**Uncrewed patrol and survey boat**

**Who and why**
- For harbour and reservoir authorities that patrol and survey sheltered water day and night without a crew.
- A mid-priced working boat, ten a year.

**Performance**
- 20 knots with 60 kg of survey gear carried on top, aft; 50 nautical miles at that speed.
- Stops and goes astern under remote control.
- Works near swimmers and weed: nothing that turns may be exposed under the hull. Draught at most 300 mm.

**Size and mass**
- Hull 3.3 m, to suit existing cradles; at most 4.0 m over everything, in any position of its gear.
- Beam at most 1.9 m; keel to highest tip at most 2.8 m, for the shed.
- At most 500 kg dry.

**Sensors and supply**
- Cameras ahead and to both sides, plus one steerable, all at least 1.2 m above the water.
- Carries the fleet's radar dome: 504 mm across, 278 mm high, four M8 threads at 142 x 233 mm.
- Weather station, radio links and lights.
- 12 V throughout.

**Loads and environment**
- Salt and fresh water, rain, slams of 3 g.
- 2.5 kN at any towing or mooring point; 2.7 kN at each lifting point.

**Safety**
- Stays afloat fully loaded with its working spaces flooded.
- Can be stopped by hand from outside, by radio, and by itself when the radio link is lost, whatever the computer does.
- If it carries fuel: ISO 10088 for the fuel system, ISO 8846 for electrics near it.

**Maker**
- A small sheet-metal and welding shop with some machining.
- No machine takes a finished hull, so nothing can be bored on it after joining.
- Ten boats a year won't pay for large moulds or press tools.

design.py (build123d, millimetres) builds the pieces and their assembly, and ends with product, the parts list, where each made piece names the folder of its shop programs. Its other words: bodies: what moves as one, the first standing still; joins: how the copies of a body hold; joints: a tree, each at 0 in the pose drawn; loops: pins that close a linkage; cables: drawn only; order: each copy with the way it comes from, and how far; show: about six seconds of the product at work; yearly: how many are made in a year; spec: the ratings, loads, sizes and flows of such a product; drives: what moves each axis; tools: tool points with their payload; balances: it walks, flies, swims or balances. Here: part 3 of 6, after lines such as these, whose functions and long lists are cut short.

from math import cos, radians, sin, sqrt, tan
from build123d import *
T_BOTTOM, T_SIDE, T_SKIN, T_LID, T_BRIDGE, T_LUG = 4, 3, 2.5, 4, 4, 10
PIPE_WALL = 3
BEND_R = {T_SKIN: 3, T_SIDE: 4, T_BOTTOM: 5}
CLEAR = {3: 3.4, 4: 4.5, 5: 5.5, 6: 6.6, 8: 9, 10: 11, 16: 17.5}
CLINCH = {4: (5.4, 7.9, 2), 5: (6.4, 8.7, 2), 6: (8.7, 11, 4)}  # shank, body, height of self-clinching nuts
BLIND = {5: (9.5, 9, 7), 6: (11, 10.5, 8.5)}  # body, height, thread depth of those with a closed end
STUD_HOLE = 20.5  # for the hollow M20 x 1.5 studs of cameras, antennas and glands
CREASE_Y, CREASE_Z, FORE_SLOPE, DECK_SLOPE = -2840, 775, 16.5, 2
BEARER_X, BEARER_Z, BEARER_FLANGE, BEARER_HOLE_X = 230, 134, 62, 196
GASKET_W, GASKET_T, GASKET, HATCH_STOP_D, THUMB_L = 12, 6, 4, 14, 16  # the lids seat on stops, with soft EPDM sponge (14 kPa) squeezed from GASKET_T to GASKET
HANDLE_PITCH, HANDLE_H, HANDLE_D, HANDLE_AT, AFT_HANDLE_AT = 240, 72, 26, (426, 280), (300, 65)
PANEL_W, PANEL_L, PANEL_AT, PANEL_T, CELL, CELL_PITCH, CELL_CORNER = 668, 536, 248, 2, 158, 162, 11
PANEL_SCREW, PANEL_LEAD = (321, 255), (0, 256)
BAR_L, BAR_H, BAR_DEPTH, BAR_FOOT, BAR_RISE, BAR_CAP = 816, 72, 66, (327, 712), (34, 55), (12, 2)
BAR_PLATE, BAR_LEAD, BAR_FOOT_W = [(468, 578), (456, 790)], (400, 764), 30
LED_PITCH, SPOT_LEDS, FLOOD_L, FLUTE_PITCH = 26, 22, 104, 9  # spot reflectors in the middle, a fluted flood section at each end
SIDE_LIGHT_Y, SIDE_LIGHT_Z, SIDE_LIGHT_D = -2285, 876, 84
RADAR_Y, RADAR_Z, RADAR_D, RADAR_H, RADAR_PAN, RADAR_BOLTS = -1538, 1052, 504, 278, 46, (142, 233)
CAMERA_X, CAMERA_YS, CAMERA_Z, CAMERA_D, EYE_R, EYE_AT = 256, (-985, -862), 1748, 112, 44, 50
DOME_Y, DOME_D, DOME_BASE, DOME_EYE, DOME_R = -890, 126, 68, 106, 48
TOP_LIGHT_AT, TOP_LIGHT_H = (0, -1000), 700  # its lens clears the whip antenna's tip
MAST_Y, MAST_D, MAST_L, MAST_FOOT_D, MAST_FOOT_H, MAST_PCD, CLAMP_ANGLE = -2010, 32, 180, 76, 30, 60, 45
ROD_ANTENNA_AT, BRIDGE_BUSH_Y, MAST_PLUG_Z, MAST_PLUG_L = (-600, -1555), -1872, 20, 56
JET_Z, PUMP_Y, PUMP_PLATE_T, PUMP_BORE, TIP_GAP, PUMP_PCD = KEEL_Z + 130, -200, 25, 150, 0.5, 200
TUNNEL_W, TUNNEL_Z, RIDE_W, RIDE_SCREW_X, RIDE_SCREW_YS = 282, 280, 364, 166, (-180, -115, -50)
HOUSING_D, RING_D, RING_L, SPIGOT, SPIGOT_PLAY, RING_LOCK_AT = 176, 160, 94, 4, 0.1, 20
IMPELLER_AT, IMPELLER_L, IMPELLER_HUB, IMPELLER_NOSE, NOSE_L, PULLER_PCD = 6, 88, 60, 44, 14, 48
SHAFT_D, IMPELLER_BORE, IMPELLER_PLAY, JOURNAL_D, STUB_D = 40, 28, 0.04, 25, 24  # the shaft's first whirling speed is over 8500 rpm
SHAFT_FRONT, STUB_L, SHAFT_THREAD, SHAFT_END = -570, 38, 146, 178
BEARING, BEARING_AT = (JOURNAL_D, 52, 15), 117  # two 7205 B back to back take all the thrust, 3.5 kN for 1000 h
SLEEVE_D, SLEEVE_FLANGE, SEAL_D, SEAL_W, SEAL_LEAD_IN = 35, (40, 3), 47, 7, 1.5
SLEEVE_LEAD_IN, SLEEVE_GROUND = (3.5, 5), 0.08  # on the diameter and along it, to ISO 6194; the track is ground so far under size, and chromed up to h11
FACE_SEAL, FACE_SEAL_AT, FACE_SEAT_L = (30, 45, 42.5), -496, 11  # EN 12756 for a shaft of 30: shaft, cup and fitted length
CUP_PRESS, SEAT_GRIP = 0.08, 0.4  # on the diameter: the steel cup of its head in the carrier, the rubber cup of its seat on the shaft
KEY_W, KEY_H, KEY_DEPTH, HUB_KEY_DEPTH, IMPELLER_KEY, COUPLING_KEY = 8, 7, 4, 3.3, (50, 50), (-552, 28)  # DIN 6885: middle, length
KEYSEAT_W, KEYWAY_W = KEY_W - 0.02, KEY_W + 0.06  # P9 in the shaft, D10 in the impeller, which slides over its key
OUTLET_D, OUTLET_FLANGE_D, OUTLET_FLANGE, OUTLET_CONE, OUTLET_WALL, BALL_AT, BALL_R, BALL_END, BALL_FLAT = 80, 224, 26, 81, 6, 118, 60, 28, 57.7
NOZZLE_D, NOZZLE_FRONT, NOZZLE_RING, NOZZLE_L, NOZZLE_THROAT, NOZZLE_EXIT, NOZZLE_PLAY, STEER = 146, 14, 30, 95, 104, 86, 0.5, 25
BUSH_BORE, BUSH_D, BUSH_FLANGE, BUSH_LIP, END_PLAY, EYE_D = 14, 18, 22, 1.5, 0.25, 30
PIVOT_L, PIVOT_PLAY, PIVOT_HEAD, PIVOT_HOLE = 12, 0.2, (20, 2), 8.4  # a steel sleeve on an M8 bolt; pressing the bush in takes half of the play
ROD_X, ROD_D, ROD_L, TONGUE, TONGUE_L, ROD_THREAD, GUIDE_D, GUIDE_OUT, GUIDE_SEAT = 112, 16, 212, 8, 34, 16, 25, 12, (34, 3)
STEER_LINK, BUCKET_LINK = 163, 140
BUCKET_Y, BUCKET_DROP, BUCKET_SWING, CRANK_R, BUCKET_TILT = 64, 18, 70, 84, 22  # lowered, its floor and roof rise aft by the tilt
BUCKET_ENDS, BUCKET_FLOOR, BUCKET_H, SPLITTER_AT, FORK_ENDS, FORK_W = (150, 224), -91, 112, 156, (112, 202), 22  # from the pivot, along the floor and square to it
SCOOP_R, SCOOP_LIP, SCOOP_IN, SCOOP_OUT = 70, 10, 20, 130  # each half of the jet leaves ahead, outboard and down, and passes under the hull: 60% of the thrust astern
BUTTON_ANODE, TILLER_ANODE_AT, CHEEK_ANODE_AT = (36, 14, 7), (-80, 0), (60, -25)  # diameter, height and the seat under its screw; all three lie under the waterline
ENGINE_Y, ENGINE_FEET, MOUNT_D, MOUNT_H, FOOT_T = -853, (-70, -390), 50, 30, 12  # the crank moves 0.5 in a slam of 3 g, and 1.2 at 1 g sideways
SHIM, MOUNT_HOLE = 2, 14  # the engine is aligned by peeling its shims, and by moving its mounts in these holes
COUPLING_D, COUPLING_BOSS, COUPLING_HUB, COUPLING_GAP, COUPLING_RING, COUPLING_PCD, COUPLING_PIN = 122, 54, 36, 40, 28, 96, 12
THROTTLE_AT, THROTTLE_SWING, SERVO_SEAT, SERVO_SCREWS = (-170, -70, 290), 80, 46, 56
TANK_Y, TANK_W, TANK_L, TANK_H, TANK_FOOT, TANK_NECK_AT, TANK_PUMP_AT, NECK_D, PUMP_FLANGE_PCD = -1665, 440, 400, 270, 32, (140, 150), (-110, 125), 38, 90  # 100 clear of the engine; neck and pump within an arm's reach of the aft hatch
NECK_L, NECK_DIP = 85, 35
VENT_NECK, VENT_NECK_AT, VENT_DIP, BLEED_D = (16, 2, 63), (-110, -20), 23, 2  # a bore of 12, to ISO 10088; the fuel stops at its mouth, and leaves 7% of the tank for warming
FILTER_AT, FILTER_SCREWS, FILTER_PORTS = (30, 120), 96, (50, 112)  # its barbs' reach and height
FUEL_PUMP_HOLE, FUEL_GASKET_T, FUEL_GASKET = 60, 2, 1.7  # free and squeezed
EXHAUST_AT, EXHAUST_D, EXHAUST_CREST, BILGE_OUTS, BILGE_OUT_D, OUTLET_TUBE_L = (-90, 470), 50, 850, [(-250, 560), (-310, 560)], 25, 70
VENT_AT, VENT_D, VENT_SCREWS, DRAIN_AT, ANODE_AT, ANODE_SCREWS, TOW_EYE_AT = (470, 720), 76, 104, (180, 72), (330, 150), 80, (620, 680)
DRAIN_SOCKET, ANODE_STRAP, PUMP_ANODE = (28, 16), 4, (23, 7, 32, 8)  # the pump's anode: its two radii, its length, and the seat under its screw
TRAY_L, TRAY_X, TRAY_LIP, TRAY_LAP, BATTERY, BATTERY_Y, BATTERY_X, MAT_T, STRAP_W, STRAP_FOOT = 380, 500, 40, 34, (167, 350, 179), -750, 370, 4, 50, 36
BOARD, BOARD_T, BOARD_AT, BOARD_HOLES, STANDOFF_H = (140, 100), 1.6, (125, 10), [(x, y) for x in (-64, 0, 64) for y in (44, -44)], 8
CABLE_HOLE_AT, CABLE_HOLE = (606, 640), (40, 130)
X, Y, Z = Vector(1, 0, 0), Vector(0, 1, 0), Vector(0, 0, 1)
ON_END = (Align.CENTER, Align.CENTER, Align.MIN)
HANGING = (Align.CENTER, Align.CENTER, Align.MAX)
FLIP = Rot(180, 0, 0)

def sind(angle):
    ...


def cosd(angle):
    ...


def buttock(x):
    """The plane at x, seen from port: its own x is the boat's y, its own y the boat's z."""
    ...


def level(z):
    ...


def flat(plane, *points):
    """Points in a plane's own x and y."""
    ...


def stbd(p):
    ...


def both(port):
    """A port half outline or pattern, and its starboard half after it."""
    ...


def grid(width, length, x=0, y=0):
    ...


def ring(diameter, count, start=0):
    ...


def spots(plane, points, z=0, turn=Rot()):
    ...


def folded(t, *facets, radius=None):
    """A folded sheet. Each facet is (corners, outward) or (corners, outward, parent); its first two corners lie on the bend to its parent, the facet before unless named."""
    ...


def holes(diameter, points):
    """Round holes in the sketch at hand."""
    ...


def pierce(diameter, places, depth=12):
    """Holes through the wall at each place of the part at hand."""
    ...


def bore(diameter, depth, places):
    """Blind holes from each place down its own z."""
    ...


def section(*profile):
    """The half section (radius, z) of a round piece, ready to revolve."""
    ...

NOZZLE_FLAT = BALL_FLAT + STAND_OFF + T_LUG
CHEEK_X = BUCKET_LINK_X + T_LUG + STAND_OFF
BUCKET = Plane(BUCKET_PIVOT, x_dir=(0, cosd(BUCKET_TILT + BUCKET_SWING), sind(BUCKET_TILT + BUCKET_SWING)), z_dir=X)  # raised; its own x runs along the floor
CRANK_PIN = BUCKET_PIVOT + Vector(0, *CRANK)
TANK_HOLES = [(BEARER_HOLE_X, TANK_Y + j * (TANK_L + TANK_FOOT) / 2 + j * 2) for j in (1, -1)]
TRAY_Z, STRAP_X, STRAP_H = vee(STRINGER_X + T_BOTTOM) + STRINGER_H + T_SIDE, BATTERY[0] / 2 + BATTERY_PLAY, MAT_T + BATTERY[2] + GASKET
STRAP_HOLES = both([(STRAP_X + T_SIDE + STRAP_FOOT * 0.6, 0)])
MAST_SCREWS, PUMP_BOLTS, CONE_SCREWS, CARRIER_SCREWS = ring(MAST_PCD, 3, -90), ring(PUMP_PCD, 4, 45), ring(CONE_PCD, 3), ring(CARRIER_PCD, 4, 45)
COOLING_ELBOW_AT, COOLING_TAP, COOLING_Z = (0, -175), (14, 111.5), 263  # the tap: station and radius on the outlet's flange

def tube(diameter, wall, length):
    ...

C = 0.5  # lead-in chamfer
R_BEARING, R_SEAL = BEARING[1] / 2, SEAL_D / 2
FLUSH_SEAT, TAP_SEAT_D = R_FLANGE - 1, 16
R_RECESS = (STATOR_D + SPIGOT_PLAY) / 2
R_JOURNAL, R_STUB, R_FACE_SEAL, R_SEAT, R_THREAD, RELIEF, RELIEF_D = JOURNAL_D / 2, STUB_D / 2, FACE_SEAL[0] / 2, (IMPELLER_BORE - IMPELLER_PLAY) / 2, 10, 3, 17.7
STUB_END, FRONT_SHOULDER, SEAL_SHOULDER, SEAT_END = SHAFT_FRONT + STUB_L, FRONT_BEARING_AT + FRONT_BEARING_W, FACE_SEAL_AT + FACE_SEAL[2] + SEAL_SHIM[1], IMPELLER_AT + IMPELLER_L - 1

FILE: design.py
SHAFT_FORE = [(R_STUB - 1, SHAFT_FRONT), (R_STUB, SHAFT_FRONT + 1), (R_STUB, STUB_END), (R_JOURNAL, STUB_END + 1.5), (R_JOURNAL, FRONT_SHOULDER), (R_FACE_SEAL - C, FRONT_SHOULDER),
              (R_FACE_SEAL, FRONT_SHOULDER + 2), (R_FACE_SEAL, SEAL_SHOULDER), (SHAFT_D / 2 - C, SEAL_SHOULDER), (SHAFT_D / 2, SEAL_SHOULDER + C)]
SHAFT_AFT = [(R_THREAD - 1.5, SHAFT_END), (R_THREAD, SHAFT_END - 1.5), (R_THREAD, SHAFT_THREAD), (R_JOURNAL - C, SHAFT_THREAD), (R_JOURNAL, SHAFT_THREAD - 1.5), (R_JOURNAL, SEAT_END),
             (R_SEAT - C, SEAT_END), (R_SEAT, SEAT_END - 1.5), (R_SEAT, IMPELLER_AT), (SHAFT_D / 2, IMPELLER_AT)]
KEYSEATS = ((R_SEAT, *IMPELLER_KEY), (R_STUB, *COUPLING_KEY))


def keyseat(radius, middle, length):
    """In the shaft at hand, on its +y side."""
    with BuildSketch(Plane.XZ.offset(KEY_DEPTH - radius)) as outline, Locations((0, middle)):
        SlotOverall(length, KEYSEAT_W, rotation=90)
    extrude(outline.sketch, amount=-KEY_H, mode=Mode.SUBTRACT)


def make_shaft():
    with BuildPart() as shaft:
        revolve(section((0, SHAFT_FRONT), *SHAFT_FORE, *SHAFT_AFT[::-1], (0, SHAFT_END)), Axis.Z)
        revolve(section((RELIEF_D / 2, SHAFT_THREAD), (R_THREAD, SHAFT_THREAD), (R_THREAD, SHAFT_THREAD + RELIEF), (RELIEF_D / 2, SHAFT_THREAD + RELIEF)), Axis.Z, mode=Mode.SUBTRACT)
        for seat in KEYSEATS:
            keyseat(*seat)
    return shaft.part


SLEEVE_L, R_SLEEVE_BORE, R_TRACK = BEARING_AT - IMPELLER_AT - IMPELLER_L, R_JOURNAL + 0.02, (SLEEVE_D - SLEEVE_GROUND) / 2
SLEEVE_TRACK = [(R_TRACK - SLEEVE_LEAD_IN[0] / 2, SLEEVE_L), (R_TRACK, SLEEVE_L - SLEEVE_LEAD_IN[1]), (R_TRACK, SLEEVE_FLANGE[1])]
SLEEVE_OUT = [*SLEEVE_TRACK, (SLEEVE_FLANGE[0] / 2, SLEEVE_FLANGE[1]), (SLEEVE_FLANGE[0] / 2, 0)]
SLEEVE_GROOVE = (28.2, 2.7, 6)  # root, width and place for an O-ring 25 x 2, against water that creeps along the keyway


def make_seal_sleeve():
    """The hub seals' track, plunge-ground and hard-chromed; its flange clamps the impeller and covers the keyway. It enters the seals over a fitting cone, before the bearings go in."""
    with BuildPart() as sleeve:
        revolve(section(*SLEEVE_OUT, (R_SLEEVE_BORE, 0), (R_SLEEVE_BORE, SLEEVE_L)), Axis.Z)
        with Locations((0, 0, SLEEVE_GROOVE[2])):
            Cylinder(SLEEVE_GROOVE[0] / 2, SLEEVE_GROOVE[1], align=ON_END, mode=Mode.SUBTRACT)
    return sleeve.part


R_NECK = OUTLET_D / 2 + OUTLET_WALL
NECK_AT, OUTLET_L = BALL_AT - sqrt(BALL_R**2 - R_NECK**2), BALL_AT + BALL_END
BALL_RIM = sqrt(BALL_R**2 - BALL_END**2)
OUTLET_IN = [(R_RECESS + C, 0), (R_RECESS, C), (R_RECESS, SPIGOT), (PUMP_BORE / 2, SPIGOT), (OUTLET_D / 2, OUTLET_CONE - 8), (OUTLET_D / 2, OUTLET_L)]
OUTLET_OUT = [(OUTLET_FLANGE_D / 2 - 1, 0), (OUTLET_FLANGE_D / 2, 1), (OUTLET_FLANGE_D / 2, OUTLET_FLANGE), (PUMP_BORE / 2 + 4, OUTLET_FLANGE), (R_NECK, OUTLET_CONE - 6), (R_NECK, NECK_AT)]
TAP_SEAT, TAP_THREAD, TAP_DEPTH, PICK_UP_D, BALL_SEAT_D = COOLING_TAP[1], 17, 50, 6.5, 40  # what passes the pick-up passes both elbows, and stops in the strainer


def make_outlet():
    """The cone that speeds the jet, and the ball on which the nozzle swings."""
    with BuildPart() as outlet:
        with BuildSketch(Plane.XZ):
            with BuildLine():
                Polyline((BALL_RIM, OUTLET_L), *OUTLET_IN[::-1], *OUTLET_OUT)
                ThreePointArc((R_NECK, NECK_AT), (BALL_R, BALL_AT), (BALL_RIM, OUTLET_L))
            make_face()
        revolve(axis=Axis.Z)
        pierce(CLEAR[10], spots(level(0), PUMP_BOLTS), OUTLET_FLANGE)
        for side in (1, -1):
            seat = Pos(0, side * BALL_R, BALL_AT) * Rot(-90 * side, 0, 0)
            bore(BALL_SEAT_D, BALL_R - BALL_FLAT, [seat])
            bore(8, BALL_R - OUTLET_D / 2 + 2, [seat])
        tap = Pos(0, TAP_SEAT, COOLING_TAP[0]) * Rot(-90, 0, 0)  # bleeds about 20 L/min to cool the engine and flush the face seal
        bore(TAP_SEAT_D, 5, [tap * FLIP])
        bore(12, TAP_THREAD, [tap])
        bore(10.3, TAP_THREAD + 4, [tap])
        bore(PICK_UP_D, TAP_DEPTH, [tap])
    return outlet.part


R_SOCKET = BALL_R + NOZZLE_PLAY
THROAT_AT = sqrt(R_SOCKET**2 - (NOZZLE_THROAT / 2) ** 2)
NOZZLE_OUT = [(NOZZLE_EXIT / 2 + 5, NOZZLE_L), (NOZZLE_THROAT / 2 + 6, NOZZLE_RING + 16), (NOZZLE_D / 2, NOZZLE_RING), (NOZZLE_D / 2, 1 - NOZZLE_FRONT), (NOZZLE_D / 2 - 1, -NOZZLE_FRONT)]
NOZZLE_MOUTH = [(R_SOCKET + 1, -NOZZLE_FRONT), (R_SOCKET, 1 - NOZZLE_FRONT), (R_SOCKET, 0)]


def make_nozzle():
    with BuildPart() as nozzle:
        with BuildSketch(Plane.XZ):
            with BuildLine():
                Polyline((NOZZLE_THROAT / 2, THROAT_AT), (NOZZLE_EXIT / 2, NOZZLE_L), *NOZZLE_OUT, *NOZZLE_MOUTH)
                RadiusArc((R_SOCKET, 0), (NOZZLE_THROAT / 2, THROAT_AT), -R_SOCKET)
            make_face()
        revolve(axis=Axis.Z)
        Box(2 * NOZZLE_D, 2 * NOZZLE_FLAT, 3 * NOZZLE_L, mode=Mode.INTERSECT)
        pierce(BUSH_D, [Rot(90, 0, 0)], NOZZLE_D)
    return nozzle.part


def make_tiller():
    with BuildPart() as tiller:
        with BuildSketch() as outline:
            Polygon((20, -22), (20, 26), (-24, 26), (-ROD_X - 15, 14), (-ROD_X - 15, -14), (-24, -22), align=None)
            fillet(outline.vertices(), 10)
            holes(PIVOT_HEAD[0] + 4, [(0, 0)])
            holes(PIVOT_HOLE, [(-ROD_X, 0)])
            holes(6, [TILLER_ANODE_AT])
        extrude(amount=T_LUG)
    return tiller.part


def make_scoop():
    """Rolled, with a short flat at each lip. Its own x runs aft and its own y outboard; the two scoops meet in the splitter, whose weld is dressed to an edge."""
    heading, inward = (lambda a: Vector(cosd(a), sind(a))), (lambda a: Vector(-sind(a), cosd(a)))
    centre = Vector(0, T_BOTTOM * cosd(SCOOP_IN)) + heading(SCOOP_IN) * SCOOP_LIP + inward(SCOOP_IN) * SCOOP_R
    wet, dry = ([centre - inward(a) * r for a in (SCOOP_IN, (SCOOP_IN + SCOOP_OUT) / 2, SCOOP_OUT)] for r in (SCOOP_R, SCOOP_R + T_BOTTOM))
    with BuildPart() as scoop:
        with BuildSketch():
            with BuildLine():
                ThreePointArc(*wet)
                ThreePointArc(*dry)
                for end, run in ((0, heading(SCOOP_IN) * -SCOOP_LIP), (-1, heading(SCOOP_OUT) * SCOOP_LIP)):
                    Polyline(wet[end], wet[end] + run, dry[end] + run, dry[end])
            make_face()
        extrude(amount=BUCKET_H)
    return scoop.part


def make_bucket_plate():
    """The bucket's floor, and its roof."""
    (mouth, back), corner = BUCKET_ENDS, CHEEK_X - 30
    with BuildPart() as plate:
        with BuildSketch() as outline:
            Polygon((mouth, CHEEK_X), (mouth, -CHEEK_X), (FORK_ENDS[1], -CHEEK_X), (back, -corner), (back, corner), (FORK_ENDS[1], CHEEK_X), align=None)
            fillet(outline.vertices().group_by(Axis.X)[-1], 30)
        extrude(amount=T_BOTTOM)
    return plate.part


CHEEK_CRANK = flat(BUCKET, CRANK_PIN)[0]


def make_bucket_cheek():
    """Forked: one arm holds the floor and one the roof, and the water leaves between them."""
    (throat, tip), floor, roof, (u, v) = FORK_ENDS, BUCKET_FLOOR, BUCKET_FLOOR + BUCKET_H, CHEEK_CRANK
    with BuildPart() as cheek:
        with BuildSketch() as outline:
            Polygon((-22, 16), (-22, -16), (throat - 12, floor - FORK_W), (tip, floor - FORK_W), (tip, floor), (throat, floor), (throat, roof), (tip, roof), (tip, roof + FORK_W),
                    (throat + 20, roof + FORK_W), (u + 8, v + 18), (u - 12, v + 18), align=None)
            fillet(outline.vertices().filter_by(lambda corner: corner.X < tip), 16)
            fillet(outline.vertices().group_by(Axis.X)[-1], 3)
            holes(PIVOT_HOLE, [(0, 0), CHEEK_CRANK])
            holes(6, [CHEEK_ANODE_AT])
        extrude(amount=T_LUG)
    return cheek.part


def make_bucket_lug():
    root = T_BOTTOM - BUCKET_Y
    with BuildPart() as lug:
        with BuildSketch() as outline:
            Polygon((root, -45), (20, -16), (20, 16), (root, 45), align=None)
            fillet(outline.vertices().group_by(Axis.X)[-1], 14)
            holes(BUSH_D, [(0, 0)])
        extrude(amount=T_LUG)
    return lug.part


def link(length):
    with BuildPart() as bar:
        with BuildSketch():
            with Locations((length / 2, 0)):
                SlotCenterToCenter(length, EYE_D)
            holes(BUSH_D, [(0, 0), (length, 0)])
        extrude(amount=T_LUG)
    return bar.part


def make_steering_link():
    return link(STEER_LINK)


def make_bucket_link():
    return link(BUCKET_LINK)


R_BUSH, BUSH_L = BUSH_D / 2 + 0.045, BUSH_LIP + T_LUG  # 0.09 tight, and captive under the sleeve's head
BUSH_OUT = [(R_BUSH - C, BUSH_L), (R_BUSH, BUSH_L - 1), (R_BUSH, BUSH_LIP), (BUSH_FLANGE / 2, BUSH_LIP), (BUSH_FLANGE / 2, 0)]


def make_pivot_bush():
    with BuildPart() as bush:
        revolve(section(*BUSH_OUT, (BUSH_BORE / 2, 0), (BUSH_BORE / 2, BUSH_L)), Axis.Z)
    return bush.part


R_PIVOT, PIVOT_TOP = (BUSH_BORE - PIVOT_PLAY) / 2, PIVOT_L + PIVOT_HEAD[1]
PIVOT_OUT = [(R_PIVOT - 0.3, 0), (R_PIVOT, 0.3), (R_PIVOT, PIVOT_L), (PIVOT_HEAD[0] / 2, PIVOT_L), (PIVOT_HEAD[0] / 2, PIVOT_TOP)]


def make_pivot_sleeve():
    """Its bolt clamps it endwise with 7.5 kN, so that the sleeve and not the thread takes the bending."""
    with BuildPart() as sleeve:
        revolve(section(*PIVOT_OUT, (PIVOT_HOLE / 2, PIVOT_TOP), (PIVOT_HOLE / 2, 0)), Axis.Z)
    return sleeve.part


R_GUIDE, GUIDE_BORE, GUIDE_RECESS = GUIDE_D / 2 - 0.03, ROD_D + 0.1, (20.2, 3.4)  # the recess takes an O-ring 16 x 2.5
GUIDE_GROOVE = (21.8, 2.8, -14)  # root, width and place for an O-ring 21 x 2
R_COLLAR, COLLAR_AT = GUIDE_SEAT[0] / 2 - 0.2, GUIDE_SEAT[1] - PUMP_PLATE_T
GUIDE_OUTSIDE = [(R_GUIDE - 1, GUIDE_OUT), (R_GUIDE, GUIDE_OUT - 1), (R_GUIDE, COLLAR_AT), (R_COLLAR, COLLAR_AT), (R_COLLAR, -PUMP_PLATE_T)]
GUIDE_IN = [(GUIDE_RECESS[0] / 2, -PUMP_PLATE_T), (GUIDE_RECESS[0] / 2, GUIDE_RECESS[1] - PUMP_PLATE_T), (GUIDE_BORE / 2, GUIDE_RECESS[1] - PUMP_PLATE_T), (GUIDE_BORE / 2, GUIDE_OUT)]


def make_rod_guide():
    """The actuator's flange shuts in its collar and the rod's O-ring."""
    with BuildPart() as guide:
        revolve(section(*GUIDE_OUTSIDE, *GUIDE_IN), Axis.Z)
        root, width, at = GUIDE_GROOVE
        revolve(section((root / 2, at), (GUIDE_D / 2, at), (GUIDE_D / 2, at + width), (root / 2, at + width)), Axis.Z, mode=Mode.SUBTRACT)
    return guide.part


ROD_NOSE, ROD_RELIEF = 14, (7.7, 3)
ROD_END = [(4, -ROD_L - ROD_THREAD), (5, 1 - ROD_L - ROD_THREAD), (5, -ROD_L), (ROD_D / 2 - 1, -ROD_L), (ROD_D / 2, 2 - ROD_L)]


def make_push_rod():
    """The eye is at its origin; the far end screws into the actuator's ram."""
    with BuildPart() as rod:
        revolve(section((0, -ROD_L - ROD_THREAD), *ROD_END, (ROD_D / 2, ROD_NOSE - 1), (ROD_D / 2 - 1, ROD_NOSE), (0, ROD_NOSE)), Axis.Z)
        revolve(section((ROD_RELIEF[0] / 2, -ROD_L), (5, -ROD_L), (5, -ROD_L - ROD_RELIEF[1]), (ROD_RELIEF[0] / 2, -ROD_L - ROD_RELIEF[1])), Axis.Z, mode=Mode.SUBTRACT)
        with Locations(*[(0, side * (TONGUE + ROD_D) / 2, ROD_NOSE) for side in (1, -1)]):
            Box(ROD_D, ROD_D, TONGUE_L, align=HANGING, mode=Mode.SUBTRACT)
        pierce(PIVOT_HOLE, [Rot(90, 0, 0)])
    return rod.part


# ================================================================ tank, trays and mast
TANK_FLOOR = BEARER_Z + T_SIDE
TANK_TOP = level(TANK_FLOOR + TANK_H + T_SIDE)
TANK_NECK, TANK_PUMP, TANK_BREATHER, TANK_FILTER = ((x, TANK_Y + y) for x, y in (TANK_NECK_AT, TANK_PUMP_AT, VENT_NECK_AT, FILTER_AT))
FILTER_EARS = [(0, j * FILTER_SCREWS / 2) for j in (1, -1)]
FILTER_HOLES = [(TANK_FILTER[0] + x, TANK_FILTER[1] + y) for x, y in FILTER_EARS]
TANK_PUMP_HOLES = [(TANK_PUMP[0] + x, TANK_PUMP[1] + y) for x, y in ring(PUMP_FLANGE_PCD, 4, 45)]


def make_tank_base():
    with BuildPart() as base:
        with BuildSketch():
            with Locations((0, TANK_Y)):
                RectangleRounded(TANK_W + 16, TANK_L + 2 * TANK_FOOT + 2, 10)
            holes(CLEAR[6], both(TANK_HOLES))
        extrude(amount=T_SIDE)
    return base.part


def make_tank_hood():
    edges = [[Vector(i * TANK_W / 2, TANK_Y + j * TANK_L / 2, TANK_FLOOR + TANK_H) for i in (1, -1)] for j in (1, -1)]
    with BuildPart() as hood:
        add(folded(T_SIDE, ([*edges[0], *edges[1][::-1]], Z), *(([*edge, *(p - Z * TANK_H for p in edge[::-1])], way, 0) for edge, way in zip(edges, (Y, -Y)))))
        pierce(NECK_D + 0.4, spots(TANK_TOP, [TANK_NECK]))
        pierce(VENT_NECK[0] + 0.4, spots(TANK_TOP, [TANK_BREATHER]))
        pierce(FUEL_PUMP_HOLE, spots(TANK_TOP, [TANK_PUMP]))
        pierce(CLINCH[5][0], spots(TANK_TOP, TANK_PUMP_HOLES + FILTER_HOLES))
    return hood.part


def tank_wall(baffle):
    with BuildPart() as wall:
        with BuildSketch() as outline:
            Rectangle(TANK_L - 0.4, TANK_H - 0.2, align=(Align.CENTER, Align.MIN))
            fillet(outline.vertices().group_by(Axis.Y)[-1], BEND_R[T_SIDE])
            if baffle:
                holes(60, [(0, 0), (0, TANK_H), (TANK_L / 4, TANK_H / 2), (-TANK_L / 4, TANK_H / 2)])
        extrude(amount=T_SIDE if baffle else T_BOTTOM)
    return wall.part


def make_tank_end():
    return tank_wall(False)


def make_tank_baffle():
    """Welded to base and hood through the tank's open ends."""
    return tank_wall(True)

def make_filler_neck():
    return tube(NECK_D, PIPE_WALL, NECK_L)


BLEED = Pos(VENT_NECK[0] / 2, 0, VENT_DIP - T_SIDE - BLEED_D) * Rot(0, 90, 0)


def make_vent_neck():
    """The bleed hole under the tank's top lets the trapped air out as the fuel warms."""
    with BuildPart() as neck:
        add(tube(*VENT_NECK))
        bore(BLEED_D, VENT_NECK[0] / 2, [BLEED])
    return neck.part


def make_battery_tray():
    """About the battery's middle. It lies on the stringer, and its leg laps the bearer's web."""
    line = lambda x, z: [Vector(x - BATTERY_X, j * TRAY_L / 2, z) for j in (1, -1)]
    inner, outer = line(BEARER_X + T_BOTTOM, 0), line(TRAY_X, 0)
    leg, lip = line(BEARER_X + T_BOTTOM, BEARER_Z - TRAY_LAP - TRAY_Z), line(TRAY_X, TRAY_LIP)
    with BuildPart() as tray:
        add(folded(T_SIDE, ([*inner, *outer[::-1]], -Z), ([*inner, *leg[::-1]], X, 0), ([*outer, *lip[::-1]], X, 0)))
        pierce(CLINCH[6][0], spots(level(0), STRAP_HOLES))
    return tray.part


def make_battery_strap():
    line = lambda x, z: [Vector(x, j * STRAP_W / 2, z) for j in (1, -1)]
    top, root, toe = line(STRAP_X, STRAP_H), line(STRAP_X, 0), line(STRAP_X + T_SIDE + STRAP_FOOT, 0)
    leg, foot = [*top, *root[::-1]], [*root, *toe[::-1]]
    with BuildPart() as strap:
        add(folded(T_SIDE, (both(top), Z), (leg, X, 0), (foot, Z), ([*map(stbd, leg)], -X, 0), ([*map(stbd, foot)], Z)))
        pierce(CLEAR[6], spots(level(0), STRAP_HOLES))
    return strap.part


def make_battery_pad():
    """Sponge under the strap: it takes up the battery's tolerance."""
    with BuildPart() as pad:
        with BuildSketch():
            RectangleRounded(BATTERY[0] - 20, STRAP_W, 5)
        extrude(amount=GASKET_T)
    return pad.part


def make_battery_cleat():
    with BuildPart() as cleat:
        with BuildSketch() as outline:
            Rectangle(2 * STRAP_X - 40, TRAY_LIP, align=(Align.CENTER, Align.MIN))
            fillet(outline.vertices().group_by(Axis.Y)[-1], 8)
        extrude(amount=T_SIDE / 2, both=True)
    return cleat.part


def make_battery_mat():
    with BuildPart() as mat:
        with BuildSketch():
            RectangleRounded(2 * STRAP_X - 4, BATTERY[1], 10)
        extrude(amount=MAT_T)
    return mat.part


MAST_SEAT = 6
MAST_FOOT_OUT = [(MAST_D / 2 + 4, MAST_FOOT_H), (MAST_D / 2 + 5, MAST_FOOT_H - 1), (MAST_D / 2 + 5, 8), (MAST_FOOT_D / 2, 8), (MAST_FOOT_D / 2, 0)]
MAST_SOCKET = Pos(0, MAST_D / 2 + 5, MAST_PLUG_Z) * Rot(-90, 0, 0)  # tapped M12 x 1.5
MAST_LOCK = Rot(0, 0, CLAMP_ANGLE + 180) * Pos(MAST_D / 2, 0, MAST_PLUG_Z) * Rot(0, 90, 0)
MAST_FOOT_IN = [(MAST_D / 2 + 0.2 + C, MAST_FOOT_H), (MAST_D / 2 + 0.2, MAST_FOOT_H - C), (MAST_D / 2 + 0.2, MAST_SEAT), (10, MAST_SEAT), (10, 0)]


def make_mast_foot():
    with BuildPart() as foot:
        revolve(section(*MAST_FOOT_OUT, *MAST_FOOT_IN[::-1]), Axis.Z)
        pierce(CLEAR[5], spots(level(0), MAST_SCREWS))
        bore(12, MAST_D / 2, [MAST_SOCKET])
        pierce(5, [MAST_LOCK], 8)
    return foot.part


MAST_WAY = 13


def make_mast():
    with BuildPart() as mast:
        add(tube(MAST_D, PIPE_WALL, MAST_L))
        bore(MAST_WAY, MAST_D / 2, [Pos(0, 0, -MAST_SEAT) * MAST_SOCKET])
    return mast.part


def make_interface_board():
    with BuildPart() as board:
        with BuildSketch():
            Rectangle(*BOARD)
            holes(3.2, BOARD_HOLES)
        extrude(amount=BOARD_T)
    return board.part


# ================================================================ standard parts
def turned(*profile):
    with BuildPart() as piece:
        revolve(section(*profile), Axis.Z)
    return piece.part


def screw(d, length, head, key):
    """A shank under a head of the given half section, with a hexagon socket."""
    top = head[-1][1]
    with BuildPart() as piece:
        revolve(section((0, -length), (d * 0.4, -length), (d / 2, d * 0.1 - length), (d / 2, 0), *head, (0, top)), Axis.Z)
        with BuildSketch(level(top)):
            RegularPolygon(key / 2, 6, major_radius=False)
        extrude(amount=-top * 0.55, mode=Mode.SUBTRACT)
    return piece.part


def cap_screw(d, length):  # ISO 4762
    head, key = {3: (5.5, 2.5), 4: (7, 3), 5: (8.5, 4), 6: (10, 5), 8: (13, 6), 10: (16, 8)}[d]
    return screw(d, length, [(head / 2, 0), (head / 2, d * 0.9), (head / 2 - d * 0.09, d)], key)


def button_screw(d, length):  # ISO 7380
    head, high, key = {4: (7.6, 2.2, 2.5), 5: (9.5, 2.75, 3), 6: (10.5, 3.3, 4)}[d]
    return screw(d, length, [(head / 2, 0), (head / 2, high * 0.15), (head * 0.42, high * 0.55), (head * 0.24, high)], key)


def nut(d, flats, high, collar=0):
    with BuildPart() as piece:
        with BuildSketch():
            RegularPolygon(flats / 2, 6, major_radius=False)
        extrude(amount=high)
        if collar:
            Cylinder(flats * 0.47, high + collar, align=ON_END)
        pierce(d, [Pos()], high + collar)
    return piece.part


def clinch_nut(d):
    shank, body, high = CLINCH[d]
    return turned((d / 2, -0.9), (shank / 2, -0.9), (shank / 2, 0), (body / 2, 0), (body / 2, high), (d / 2, high))


def blind_nut(d):
    shank, (body, high, deep) = CLINCH[d][0], BLIND[d]
    return turned((d / 2, -0.9), (shank / 2, -0.9), (shank / 2, 0), (body / 2, 0), (body / 2, high), (0, high), (0, deep), (d / 2, deep))


def set_screw(d, length):  # ISO 4026
    return turned((0, 0), (d / 2, 0), (d / 2, d * 0.1 - length), (d * 0.4, -length), (0, -length))


def washer(inner, outer, thick):
    return tube(outer, (outer - inner) / 2, thick)


def o_ring(inner, cord):
    with BuildPart() as piece:
        Torus((inner + cord) / 2, cord / 2)
    return piece.part


def make_thumb_screw():
    return turned((0, -THUMB_L), (2.4, -THUMB_L), (3, 0.6 - THUMB_L), (3, 0), (6, 0), (6, 7), (10, 9), (10, 14), (9, 15), (0, 15))


def key(radius, length):
    with BuildPart() as piece:
        with BuildSketch(Plane.XZ.offset(KEY_DEPTH - radius)):
            SlotOverall(length, KEY_W, rotation=90)
        extrude(amount=-KEY_H)
    return piece.part


def lip_seal(shaft):
    return turned((shaft / 2 - 0.15, 5), (shaft / 2 + 1.5, SEAL_W), (shaft / 2 + 3, 2), (R_SEAL - 1.5, 2), (R_SEAL - 1.5, SEAL_W), (R_SEAL, SEAL_W), (R_SEAL, 0), (shaft / 2 + 1, 0))


def make_face_seal():
    """The stationary head, from the carrier aft: pressed-in cup, springs, holder and carbon face. It leans once to the turning seat, however the housing's face stands."""
    r, cup, length = R_FACE_SEAL, (FACE_SEAL[1] + CUP_PRESS) / 2, FACE_SEAL[2] - FACE_SEAT_L
    return turned((r + 1.5, 0), (cup, 0), (cup, FACE_SEAT_L), (r + 6, FACE_SEAT_L), (r + 6, length - 10), (r + 7, length - 10), (r + 7, length - 3), (r + 4.5, length - 3), (r + 4.5, length), (r + 1.5, length))


def stud(length=16, hole=9):
    """The half section of a hollow M20 stud under a fitting, from the bore out."""
    return [(hole / 2, -length), (9.2, -length), (10, 0.8 - length), (10, 0)]


def make_gland():
    """Drawn tight on one cable of 6."""
    return turned(*stud(16, 12), (13.5, 0), (13.5, 5), (10, 5), (10, 8), (12.5, 8), (12.5, 22), (9, 27), (3, 27), (3, 17), (6, 17))


def grommet(way, hole, rim):
    """For the skin's thickness."""
    return turned((way / 2, -2), (rim / 2 - 1.4, -2), (rim / 2, -0.6), (rim / 2, 0), (hole / 2, 0), (hole / 2, T_SKIN), (rim / 2, T_SKIN), (rim / 2, T_SKIN + 2), (way / 2, T_SKIN + 2))


def make_soffit_plug():
    return turned((0, -2), (13, -2), (13, 0), (STUD_HOLE / 2, 0), (STUD_HOLE / 2, T_SKIN), (11, T_SKIN), (10, 5), (8, 5), (8, 0), (0, 0))


def make_edge_trim():
    with BuildPart() as trim:
        for z, more, thick in ((-2, 8, 2), (0, 0, T_SIDE), (T_SIDE, 8, 2)):
            with BuildSketch(level(z)):
                SlotOverall(CABLE_HOLE[1] + more, CABLE_HOLE[0] + more, rotation=90)
                SlotOverall(CABLE_HOLE[1] - 4, CABLE_HOLE[0] - 4, rotation=90, mode=Mode.SUBTRACT)
            extrude(amount=thick)
    return trim.part


def make_cable_bush():
    return turned((3, -2), (6, -2), (6, 0), (4.4, 0), (4.4, T_LID - 0.2), (3, T_LID - 0.2))


MAST_PLUG_STUD = 4.5


def make_mast_plug():
    return turned((0, -MAST_PLUG_STUD), (5.4, -MAST_PLUG_STUD), (6, 0.6 - MAST_PLUG_STUD), (6, 0), (8, 0), (8, 4), (6.5, 4), (6.5, 8), (9, 8), (9, 22), (8, 23), (8, 44), (4, MAST_PLUG_L), (0, MAST_PLUG_L))


BARB_D, BARB_L, ELBOW_BORE, TAIL_RISE, ELBOW_DROP, ELBOW_TOP = 10.5, 30, 8, COOLING_Z - JET_Z - TAP_SEAT, TUNNEL_Z - COOLING_Z, 44


def elbow(body, z, mouth):
    """A turned body with a hose barb along y at the height z, bored through from its mouth."""
    with BuildPart() as fitting:
        revolve(section(*body), Axis.Z)
        with Locations(Pos(0, 0, z) * Rot(-90, 0, 0)):
            Cylinder(BARB_D / 2, BARB_L, align=ON_END)
            Cylinder(ELBOW_BORE / 2, BARB_L, align=ON_END, mode=Mode.SUBTRACT)
        with Locations((0, 0, min(z - 5, mouth))):
            Cylinder(ELBOW_BORE / 2 + 0.2, abs(mouth - z) + 5, align=ON_END, mode=Mode.SUBTRACT)
    return fitting.part


def make_hose_tail():
    return elbow([(0, -13), (6, -13), (6, 0), (7.8, 0), (7.8, TAIL_RISE + 7), (0, TAIL_RISE + 7)], TAIL_RISE, -13)


def make_hull_elbow():
    return elbow([(0, -ELBOW_DROP - 7), (8, -ELBOW_DROP - 7), (8, -3), (15, -3), (15, 0), (10, 0), (10, 16), (BARB_D / 2, 16), (BARB_D / 2, ELBOW_TOP), (0, ELBOW_TOP)], -ELBOW_DROP, ELBOW_TOP)


def make_drain_plug():
    with BuildPart() as plug:
        revolve(section((0, -16), *stud()[1:], (14, 0), (14, 4), (12, 6), (0, 6)), Axis.Z)
        Box(24, 5, 18, align=ON_END)
    return plug.part


def make_tow_eye():
    """A swivel lifting eye: above its collar it turns into the pull."""
    with BuildPart() as eye:
        revolve(section((0, -35), (7, -35), (8, -34), (8, 0), (17.5, 0), (17.5, 3), (15.5, 3), (15.5, 4.5), (17.5, 4.5), (17.5, 10), (0, 12)), Axis.Z)
        with Locations(Pos(0, 0, 32) * Rot(0, 90, 0)):
            Torus(24.5, 7)
    return eye.part


def make_anode():
    with BuildPart() as anode:
        with BuildSketch():
            SlotOverall(ANODE_SCREWS + 40, 50)
        extrude(amount=22, taper=12)
        pierce(CLEAR[6], spots(level(0), both([(ANODE_SCREWS / 2, 0)])))
        bore(16, 22, spots(level(ANODE_STRAP + 22), both([(ANODE_SCREWS / 2, 0)])))  # the screws bear on its cast-in strap
    return anode.part


def make_pump_anode():
    base, tip, length, seat = PUMP_ANODE
    return turned((CLEAR[6] / 2, 0), (base, 0), (tip, length), (5.5, length), (5.5, seat), (CLEAR[6] / 2, seat))


def make_button_anode():
    diameter, high, seat = BUTTON_ANODE
    return turned((CLEAR[6] / 2, 0), (diameter / 2, 0), (diameter / 2, 4), (diameter / 2 - 6, high), (5.5, high), (5.5, seat), (CLEAR[6] / 2, seat))


FLAP_L = 16


def make_exhaust_flap():
    """A collar on the outlet's end, and the flap that hangs from its top."""
    with BuildPart() as flap:
        revolve(section((EXHAUST_D / 2 - 0.2, 0), (EXHAUST_D / 2 + 4, 0), (EXHAUST_D / 2 + 4, -FLAP_L), (EXHAUST_D / 2 - 0.2, -FLAP_L)), Axis.Z)
        with Locations((0, 0, 0.3)):
            Cylinder(EXHAUST_D / 2 + 4, 3, align=ON_END)
        with Locations((0, EXHAUST_D / 2 + 4, 3.3)):
            Box(20, 5, 10, align=HANGING)
    return flap.part


def make_deck_filler():
    return turned((16, -60), (19, -60), (19, -24), (25, -20), (25, 0), (38, 0), (36, 4), (24, 6), (0, 6), (0, -6), (16, -6))


VENT_BARB = 46


def make_tank_vent():
    """A standpipe under a cowl, which holds the flame arrester's gauze; it breathes 40 over the roof."""
    with BuildPart() as vent:
        revolve(section((6, -VENT_BARB), (8, -VENT_BARB), (8, -16), *stud()[1:], (16, 0), (16, 4), (10, 6), (10, 64), (21, 64), (21, 40), (24, 40), (24, 70), (18, 76), (0, 76), (0, 64), (6, 64)), Axis.Z)
        pierce(9, [Pos(0, 0, 57) * turn for turn in (Rot(90, 0, 0), Rot(0, 90, 0))])
    return vent.part


def make_fire_port():
    """An extinguisher's nozzle bursts its membrane, and floods the engine bay with the hatch shut."""
    return turned((19, -20), (25, -20), (25, 0), (36, 0), (34, 4), (22, 5), (19, 2), (0, 2), (0, 0), (19, 0))


# ================================================================ bought units on deck
def make_handle():
    with BuildPart() as handle:
        for y in (HANDLE_PITCH / 2, -HANDLE_PITCH / 2):
            with BuildSketch(level(0)), Locations((0, y)):
                RectangleRounded(40, 42, 13)
            with BuildSketch(level(HANDLE_H - 4)), Locations((0, y)):
                RectangleRounded(31, 33, 12)
            loft()
            with Locations((0, y, HANDLE_H - 5)):
                Sphere(18.5)
            bore(8, 18, [Pos(0, y, 0) * FLIP])
        with Locations(Pos(0, 0, HANDLE_H - 3) * Rot(90, 0, 0)):
            Cylinder(HANDLE_D / 2, HANDLE_PITCH)
    return handle.part


def make_solar_panel():
    with BuildPart() as panel:
        with BuildSketch():
            RectangleRounded(PANEL_W, PANEL_L, 8)
            holes(CLEAR[4], grid(2 * PANEL_SCREW[0], 2 * PANEL_SCREW[1]))
        extrude(amount=PANEL_T)
    return panel.part


def make_solar_cell():
    with BuildPart() as cell:
        with BuildSketch() as outline:
            Rectangle(CELL, CELL)
            chamfer(outline.vertices(), CELL_CORNER)
        extrude(amount=0.6)
    return cell.part


BAR_AXIS = Pos(0, *BAR_RISE) * Rot(90 - FORE_SLOPE, 0, 0)  # in the bar's own frame; its z shines ahead
BAR_WINDOW, BAR_RECESS = (BAR_L - 30, BAR_H - 18), 16
FLOODS = both([((SPOT_LEDS * LED_PITCH + FLOOD_L) / 2, 0)])


def make_light_bar():
    with BuildPart() as bar:
        with Locations(BAR_AXIS):
            Box(BAR_L, BAR_H, BAR_DEPTH)
        fillet(bar.edges().filter_by(Axis.X), 7)
        for side in (1, -1):  # end caps
            with BuildSketch(Plane(BAR_AXIS * Pos(side * (BAR_L - BAR_CAP[0]) / 2, 0, 0) * Rot(0, 90, 0))):
                RectangleRounded(BAR_DEPTH + 2 * BAR_CAP[1], BAR_H + 2 * BAR_CAP[1], 9)
            extrude(amount=BAR_CAP[0] / 2, both=True)
        with Locations(*[BAR_AXIS * Pos(0, y, -BAR_DEPTH / 2) for y in (-22, -11, 0, 11, 22)]):
            Box(BAR_L - 2 * BAR_CAP[0], 6, 40, mode=Mode.SUBTRACT)
        with Locations(*both([(BAR_FOOT[0], 0)])):
            Box(BAR_FOOT_W, BAR_FOOT_W, 26, align=ON_END)
            with Locations(Pos(0, 10, 22) * Rot(0, 90, 0)):
                Cylinder(16, BAR_FOOT_W - 8)
        with Locations(BAR_AXIS * Pos(0, 0, BAR_DEPTH / 2)):
            Box(*BAR_WINDOW, BAR_RECESS, align=HANGING, mode=Mode.SUBTRACT)
        bore(8, 16, spots(level(0), both([(BAR_FOOT[0], 0)]), turn=FLIP))
    return bar.part


def make_reflector():
    with BuildPart() as reflector:
        Box(*BAR_WINDOW, BAR_RECESS - 3, align=HANGING)
        with GridLocations(LED_PITCH, LED_PITCH, SPOT_LEDS, 2):
            Cone(3, 12, 10, align=HANGING, mode=Mode.SUBTRACT)
        for x, y in FLOODS:
            with BuildSketch(buttock(x)), GridLocations(LED_PITCH, 0, 2, 1):
                Polygon((-12, 0), (-3, -10), (3, -10), (12, 0), align=None)
            extrude(amount=FLOOD_L / 2, both=True, mode=Mode.SUBTRACT)
    return reflector.part


def make_bar_lens():
    with BuildPart() as lens:
        Box(*BAR_WINDOW, 3, align=HANGING)
        with Locations(*spots(level(5), FLOODS)), GridLocations(0, FLUTE_PITCH, 1, 5):
            Cylinder(6, FLOOD_L, rotation=(0, 90, 0), mode=Mode.SUBTRACT)
    return lens.part


def make_side_light():
    r = SIDE_LIGHT_D / 2
    with BuildPart() as light:
        revolve(section(*stud(), (r, 0), (r, 9), (r - 5, 15), (r - 16, 18), (0, 18), (0, 0), (4.5, 0)), Axis.Z)
        with BuildSketch(level(18)):
            SlotOverall(46, 20, rotation=90)
        extrude(amount=-6, mode=Mode.SUBTRACT)
    return light.part


R_DOME = RADAR_D / 2


def make_radar_base():
    with BuildPart() as base:
        revolve(section((0, 0), (R_DOME - 62, 0), (R_DOME - 12, RADAR_PAN - 14), (R_DOME, RADAR_PAN - 4), (R_DOME, RADAR_PAN), (R_DOME - 10, RADAR_PAN), (R_DOME - 64, 18), (60, 18), (60, 76), (0, 76)), Axis.Z)
        bore(30.1, 50, [Pos(0, 0, 76)])
        bore(44, 8.2, [Pos(0, 0, 34.2)])
        bore(8, 16, spots(level(0), grid(*RADAR_BOLTS), turn=FLIP))
    return base.part


def make_radome():
    with BuildPart() as dome:
        for wall, mode in ((0, Mode.ADD), (4, Mode.SUBTRACT)):
            with BuildSketch(Plane.XZ) as half:
                with BuildLine():
                    Polyline((0, RADAR_H - wall), (0, RADAR_PAN), (R_DOME - wall, RADAR_PAN), (R_DOME - 40 - wall, RADAR_H - 10 - wall))
                    TangentArc((0, RADAR_H - wall), (R_DOME - 40 - wall, RADAR_H - 10 - wall), tangent=(1, 0))
                make_face()
                fillet(half.vertices().sort_by(Axis.X)[-2], 30 - wall)
            revolve(axis=Axis.Z, mode=mode)
    return dome.part


def make_radar_scanner():
    with BuildPart() as scanner:
        revolve(section((0, 26.1), (21.5, 26.1), (21.5, 34.1), (15, 34.1), (15, 78), (50, 78), (50, 96), (0, 96)), Axis.Z)
        with Locations((0, 0, 96)):
            Box(150, 90, 70, align=ON_END)
            with Locations((0, -50, 0)):
                Box(380, 14, 140, align=ON_END)
    return scanner.part


def make_camera():
    r = CAMERA_D / 2
    with BuildPart() as camera:
        with BuildSketch(Plane.XZ):
            with BuildLine():
                Polyline((0, EYE_AT), (0, 0), (4.5, 0), *stud(), (r, 0), (r, 24))
                shroud = TangentArc((r, 24), (EYE_R + 2, EYE_AT + 6), tangent=(0, 1))
                Polyline((EYE_R + 2, EYE_AT + 6), (EYE_R - 4, EYE_AT + 6), (0, EYE_AT))
            make_face()
        revolve(axis=Axis.Z)
        with Locations((0, 0, EYE_AT)):
            Sphere(EYE_R)
        for seam in (Vector(r, 12), shroud @ 0.4):  # between base, ring and shroud
            revolve(section((seam.X - 1.2, seam.Y), (seam.X + 1, seam.Y - 1.2), (seam.X + 1, seam.Y + 1.2)), Axis.Z, mode=Mode.SUBTRACT)
    return camera.part


def make_camera_window():
    """About the middle of the eyeball."""
    edge = Vector(sind(34), cosd(34)) * EYE_R
    with BuildPart() as window:
        with BuildSketch(Plane.XZ):
            with BuildLine():
                RadiusArc((0, EYE_R), edge, EYE_R)
                Polyline(edge, (edge.X, EYE_R - 2), (edge.X - 3, EYE_R + 2), (11, EYE_R + 2), (9, EYE_R + 0.8), (0, EYE_R + 0.8), (0, EYE_R))
            make_face()
        revolve(axis=Axis.Z)
    return window.part


def make_dome_base():
    r = DOME_D / 2
    return turned(*stud(), (r, 0), (r, DOME_BASE - 22), (r - 5, DOME_BASE), (15.05, DOME_BASE), (15.05, 40), (26, 40), (26, 29.8), (0, 29.8), (0, 0), (4.5, 0))


EYE_W = 50


def make_dome_turret():
    with BuildPart() as turret:
        with BuildSketch(Plane.XZ):
            with BuildLine():
                Polyline((0, DOME_EYE + DOME_R), (0, 29.9), (25.5, 29.9), (25.5, 39.9), (15, 39.9), (15, DOME_BASE + 0.5), (DOME_R + 4, DOME_BASE + 0.5), (DOME_R, DOME_EYE))
                RadiusArc((DOME_R, DOME_EYE), (0, DOME_EYE + DOME_R), -DOME_R)
            make_face()
        revolve(axis=Axis.Z)
        with Locations(Pos(0, 0, DOME_EYE + 8) * Rot(0, 90, 0)):
            Cylinder(DOME_R - 8, EYE_W + 0.2, mode=Mode.SUBTRACT)
            Cylinder(5.05, EYE_W + 16, mode=Mode.SUBTRACT)
        with Locations((0, 0, DOME_EYE - 8)):
            Box(EYE_W + 0.2, 4 * DOME_R, 2 * DOME_R, align=ON_END, mode=Mode.SUBTRACT)
    return turret.part


def make_dome_eye():
    with BuildPart() as eye:
        barrel = Cylinder(DOME_R - 8.5, EYE_W, rotation=(0, 90, 0))
        fillet(barrel.edges().filter_by(GeomType.CIRCLE), 8)
        Cylinder(5, EYE_W + 15, rotation=(0, 90, 0))
        bore(28, 6, [Pos(0, DOME_R - 8, 0) * Rot(-90, 0, 0)])
    return eye.part


def antenna(diameter, length):
    r = diameter / 2
    return turned(*stud(), (max(r, 15), 0), (max(r, 15), 12), (r, 16), (r, length - 6), (r - 4, length), (0, length), (0, 0), (4.5, 0))


def make_antenna_base():
    return turned(*stud(), (29, 0), (29, 24), (24, 30), (10, 30), (10, 12), (4.5, 12))


def make_top_light():
    """The all-round white light, on its pole."""
    h = TOP_LIGHT_H
    return turned(*stud(), (15, 0), (15, 12), (10, 16), (10, h - 50), (22, h - 48), (22, h - 6), (16, h), (0, h), (0, 0), (4.5, 0))


def make_rod_antenna():
    return turned((0, 12), (10, 12), (10, 30), (22, 30), (22, 726), (23, 728), (23, 742), (18, 748), (0, 748))


WEATHER_SOCKET, WEATHER_NECK = 36, 22
WEATHER_CLAMPS = [Rot(0, 0, CLAMP_ANGLE + turn) * Pos(MAST_D / 2, 0, 27) * Rot(0, 90, 0) for turn in (0, 180)]  # where its screws bear on the mast


def make_weather_head():
    louvres = [p for z in (75, 95, 115) for p in ((29, z + 3), (43, z), (43, z + 4), (34, z + 13), (29, z + 13))]
    with BuildPart() as head:
        revolve(section((MAST_D / 2, 0), (26, 0), (26, 8), (WEATHER_NECK, 10), (WEATHER_NECK, 42), (29, 52), *louvres, (31, 146), (64, 148), (64, 158), (40, 168), (0, 168), (0, WEATHER_SOCKET), (MAST_D / 2, WEATHER_SOCKET)), Axis.Z)
        revolve(section((0, 214), (62, 214), (64, 218), (64, 225), (50, 230), (0, 232)), Axis.Z)
        with Locations((0, 0, 156)):
            with PolarLocations(56, 4, 20):
                Cylinder(2.5, 60, align=ON_END)
            with PolarLocations(32, 4, 65):
                Cylinder(7, 26, align=ON_END)
                with Locations((0, 0, 29)):
                    Sphere(6)  # the transducers' tips
        pierce(5, WEATHER_CLAMPS, 8)
    return head.part


def make_stop_button():
    return turned((0, -42), (10, -42), (10, -18), (11, -18), (11, 0), (15, 0), (15, 8), (11, 10), (11, 16), (20, 18), (20, 24), (14, 30), (0, 32))


def make_isolator():
    with BuildPart() as switch:
        revolve(section((0, -42), (10, -42), (10, -18), (11, -18), (11, 0), (15, 0), (15, 8), (12, 12), (0, 12)), Axis.Z)
        block(0, 0, 12, (10, 36, 16), 4)
    return switch.part


# ================================================================ bought units inside
def block(x, y, z, size, radius=6):
    """A rounded block on x, y, z in the part at hand."""
    with BuildSketch(level(z)) as outline, Locations((x, y)):
        RectangleRounded(size[0], size[1], radius)
    extrude(outline.sketch, amount=size[2])


def barrel(x, y, z, diameter, length):
    """A cylinder from x, y, z forward, in the part at hand."""
    with Locations(Pos(x, y, z) * Rot(90, 0, 0)):
        Cylinder(diameter / 2, length, align=ON_END)


FOOT_Z = BEARER_Z + MOUNT_H + SHIM - JET_Z
ENGINE_EXHAUST, ENGINE_WATER, ENGINE_FUEL = (160, -10, 250), (40, -50, 200), (-60, -395, 320)
ENGINE_STARTER, ENGINE_EARTH, ENGINE_ECU, ENGINE_SENSOR = (135, -250, 110), (100, -340, 60), (0, -425, 190), (65, -405, 190)
ENGINE_GENERATOR = (75, -455, 0)
SERVO_HOLES = [(THROTTLE_AT[0] + i * SERVO_SCREWS / 2, THROTTLE_AT[1]) for i in (1, -1)]


def make_engine():
    """About the crank's axis, at the back of the flywheel housing."""
    tx, ty, tz = THROTTLE_AT
    with BuildPart() as engine:
        barrel(0, 0, 0, 190, 60)  # flywheel housing
        barrel(0, -60, 0, 176, 370)  # crankcase
        barrel(0, -430, 0, 150, 45)  # generator
        block(0, -235, 0, (200, 360, 95), 14)
        block(0, -230, 95, (170, 300, 170), 40)  # cylinders
        block(0, -230, 265, (200, 330, 75), 20)  # head
        block(0, -230, 340, (160, 300, 40), 36)  # cam cover
        block(ENGINE_ECU[0], -400, ENGINE_ECU[2] - 45, (130, 50, 90))  # engine controller
        for y in ENGINE_FEET:
            block(0, y, FOOT_Z, (2 * BEARER_HOLE_X + 56, 56, FOOT_T), 20)
        barrel(ENGINE_STARTER[0] - 10, -100, ENGINE_STARTER[2], 76, 150)  # starter
        barrel(ENGINE_EXHAUST[0], -60, ENGINE_EXHAUST[2], 84, 300)
        block(ENGINE_EXHAUST[0] - 50, -230, 250, (80, 200, 50))  # water-jacketed manifold
        barrel(*ENGINE_EXHAUST, EXHAUST_D, 50)
        barrel(*ENGINE_WATER, 12, 40)
        barrel(tx, ty - 40, tz, 96, 260)  # plenum
        with Locations(*[Pos(tx, y, tz) * Rot(0, 90, 0) for y in (-165, -295)]):
            Cylinder(22, 80, align=ON_END)  # inlet runners
        barrel(tx, ty + 40, tz, 56, 80)  # throttle body
        block(tx, ty, tz, (SERVO_SCREWS + 14, 24, SERVO_SEAT))
        barrel(tx, ty + 100, tz, 110, 60)  # flame arrester
        with Locations(Pos(tx, ty, tz) * Rot(90, 0, 0)):
            Cylinder(23, 76, mode=Mode.SUBTRACT)
        bore(8.1, SERVO_SEAT + 26, [Pos(tx, ty, tz + SERVO_SEAT)])
        bore(4, 12, spots(level(tz + SERVO_SEAT), SERVO_HOLES))
        revolve(Rot(90, 0, 0) * section((0, 0), (15.05, 0), (15.05, 11.9), (86, 11.9), (86, 44.1), (20.05, 44.1), (20.05, 90), (72, 90), (72, 380), (20.05, 380), (20.05, 420), (0, 420)), Axis.Y, mode=Mode.SUBTRACT)
        pierce(CLEAR[10], spots(level(FOOT_Z), [(i * BEARER_HOLE_X, y) for i in (1, -1) for y in ENGINE_FEET]), FOOT_T)
    return engine.part


CRANK_STUB = ENGINE_Y - (PUMP_Y + SHAFT_FRONT - COUPLING_GAP)  # negative: the stub runs aft of the engine


def make_crankshaft():
    """Its own z runs aft, from the back of the flywheel housing."""
    with BuildPart() as crank:
        revolve(section((0, -419), (20, -419), (20, -44), (84, -44), (84, -12), (15, -12), (15, -CRANK_STUB - COUPLING_HUB), (R_STUB, -CRANK_STUB - COUPLING_HUB), (R_STUB, -CRANK_STUB), (0, -CRANK_STUB)), Axis.Z)
        with Locations(*[(0, 0, z + side * 26) for z in (-165, -295) for side in (1, -1)]):
            Cylinder(62, 20)
        keyseat(R_STUB, -CRANK_STUB - COUPLING_HUB / 2, COUPLING_KEY[1])
    return crank.part


def make_throttle_valve():
    with BuildPart() as valve:
        with Locations((0, 0, -25.9)):
            Cylinder(4, SERVO_SEAT + 25.9, align=ON_END)
        Cylinder(22.6, 1.5, rotation=(90, 0, 0))
        with BuildSketch(level(SERVO_SEAT)):
            Circle(4)
            with Locations((3, 0)):
                Rectangle(4, 10, align=(Align.MIN, Align.CENTER), mode=Mode.SUBTRACT)
        extrude(amount=9)
    return valve.part


def make_servo():
    with BuildPart() as servo:
        block(0, 0, 0, (SERVO_SCREWS + 14, 24, 4), 4)
        block(0, 0, 0, (44, 30, 52), 4)
        revolve(section((0, 0), (8.05, 0), (8.05, 13.9), (11, 13.9), (11, 20.1), (0, 20.1)), Axis.Z, mode=Mode.SUBTRACT)
        pierce(CLEAR[4], spots(level(0), both([(SERVO_SCREWS / 2, 0)])))
    return servo.part


def make_servo_output():
    with BuildPart() as output:
        revolve(section((0, 1), (8, 1), (8, 14), (10.5, 14), (10.5, 20), (0, 20)), Axis.Z)
        with BuildSketch(level(1)):
            Circle(4)
            with Locations((3, 0)):
                Rectangle(4, 10, align=(Align.MIN, Align.CENTER), mode=Mode.SUBTRACT)
        extrude(amount=9, mode=Mode.SUBTRACT)
    return output.part


def make_engine_mount():
    r = MOUNT_D / 2
    return turned((0, -20), (4.2, -20), (5, -19), (5, 0), (r, 0), (r, 3), (r - 3, MOUNT_H / 2), (r, MOUNT_H - 3), (r, MOUNT_H), (5, MOUNT_H), (5, MOUNT_H - 15), (0, MOUNT_H - 15))


HUB_KEYWAY, RING_AT = R_STUB + HUB_KEY_DEPTH, (COUPLING_GAP - COUPLING_RING) / 2
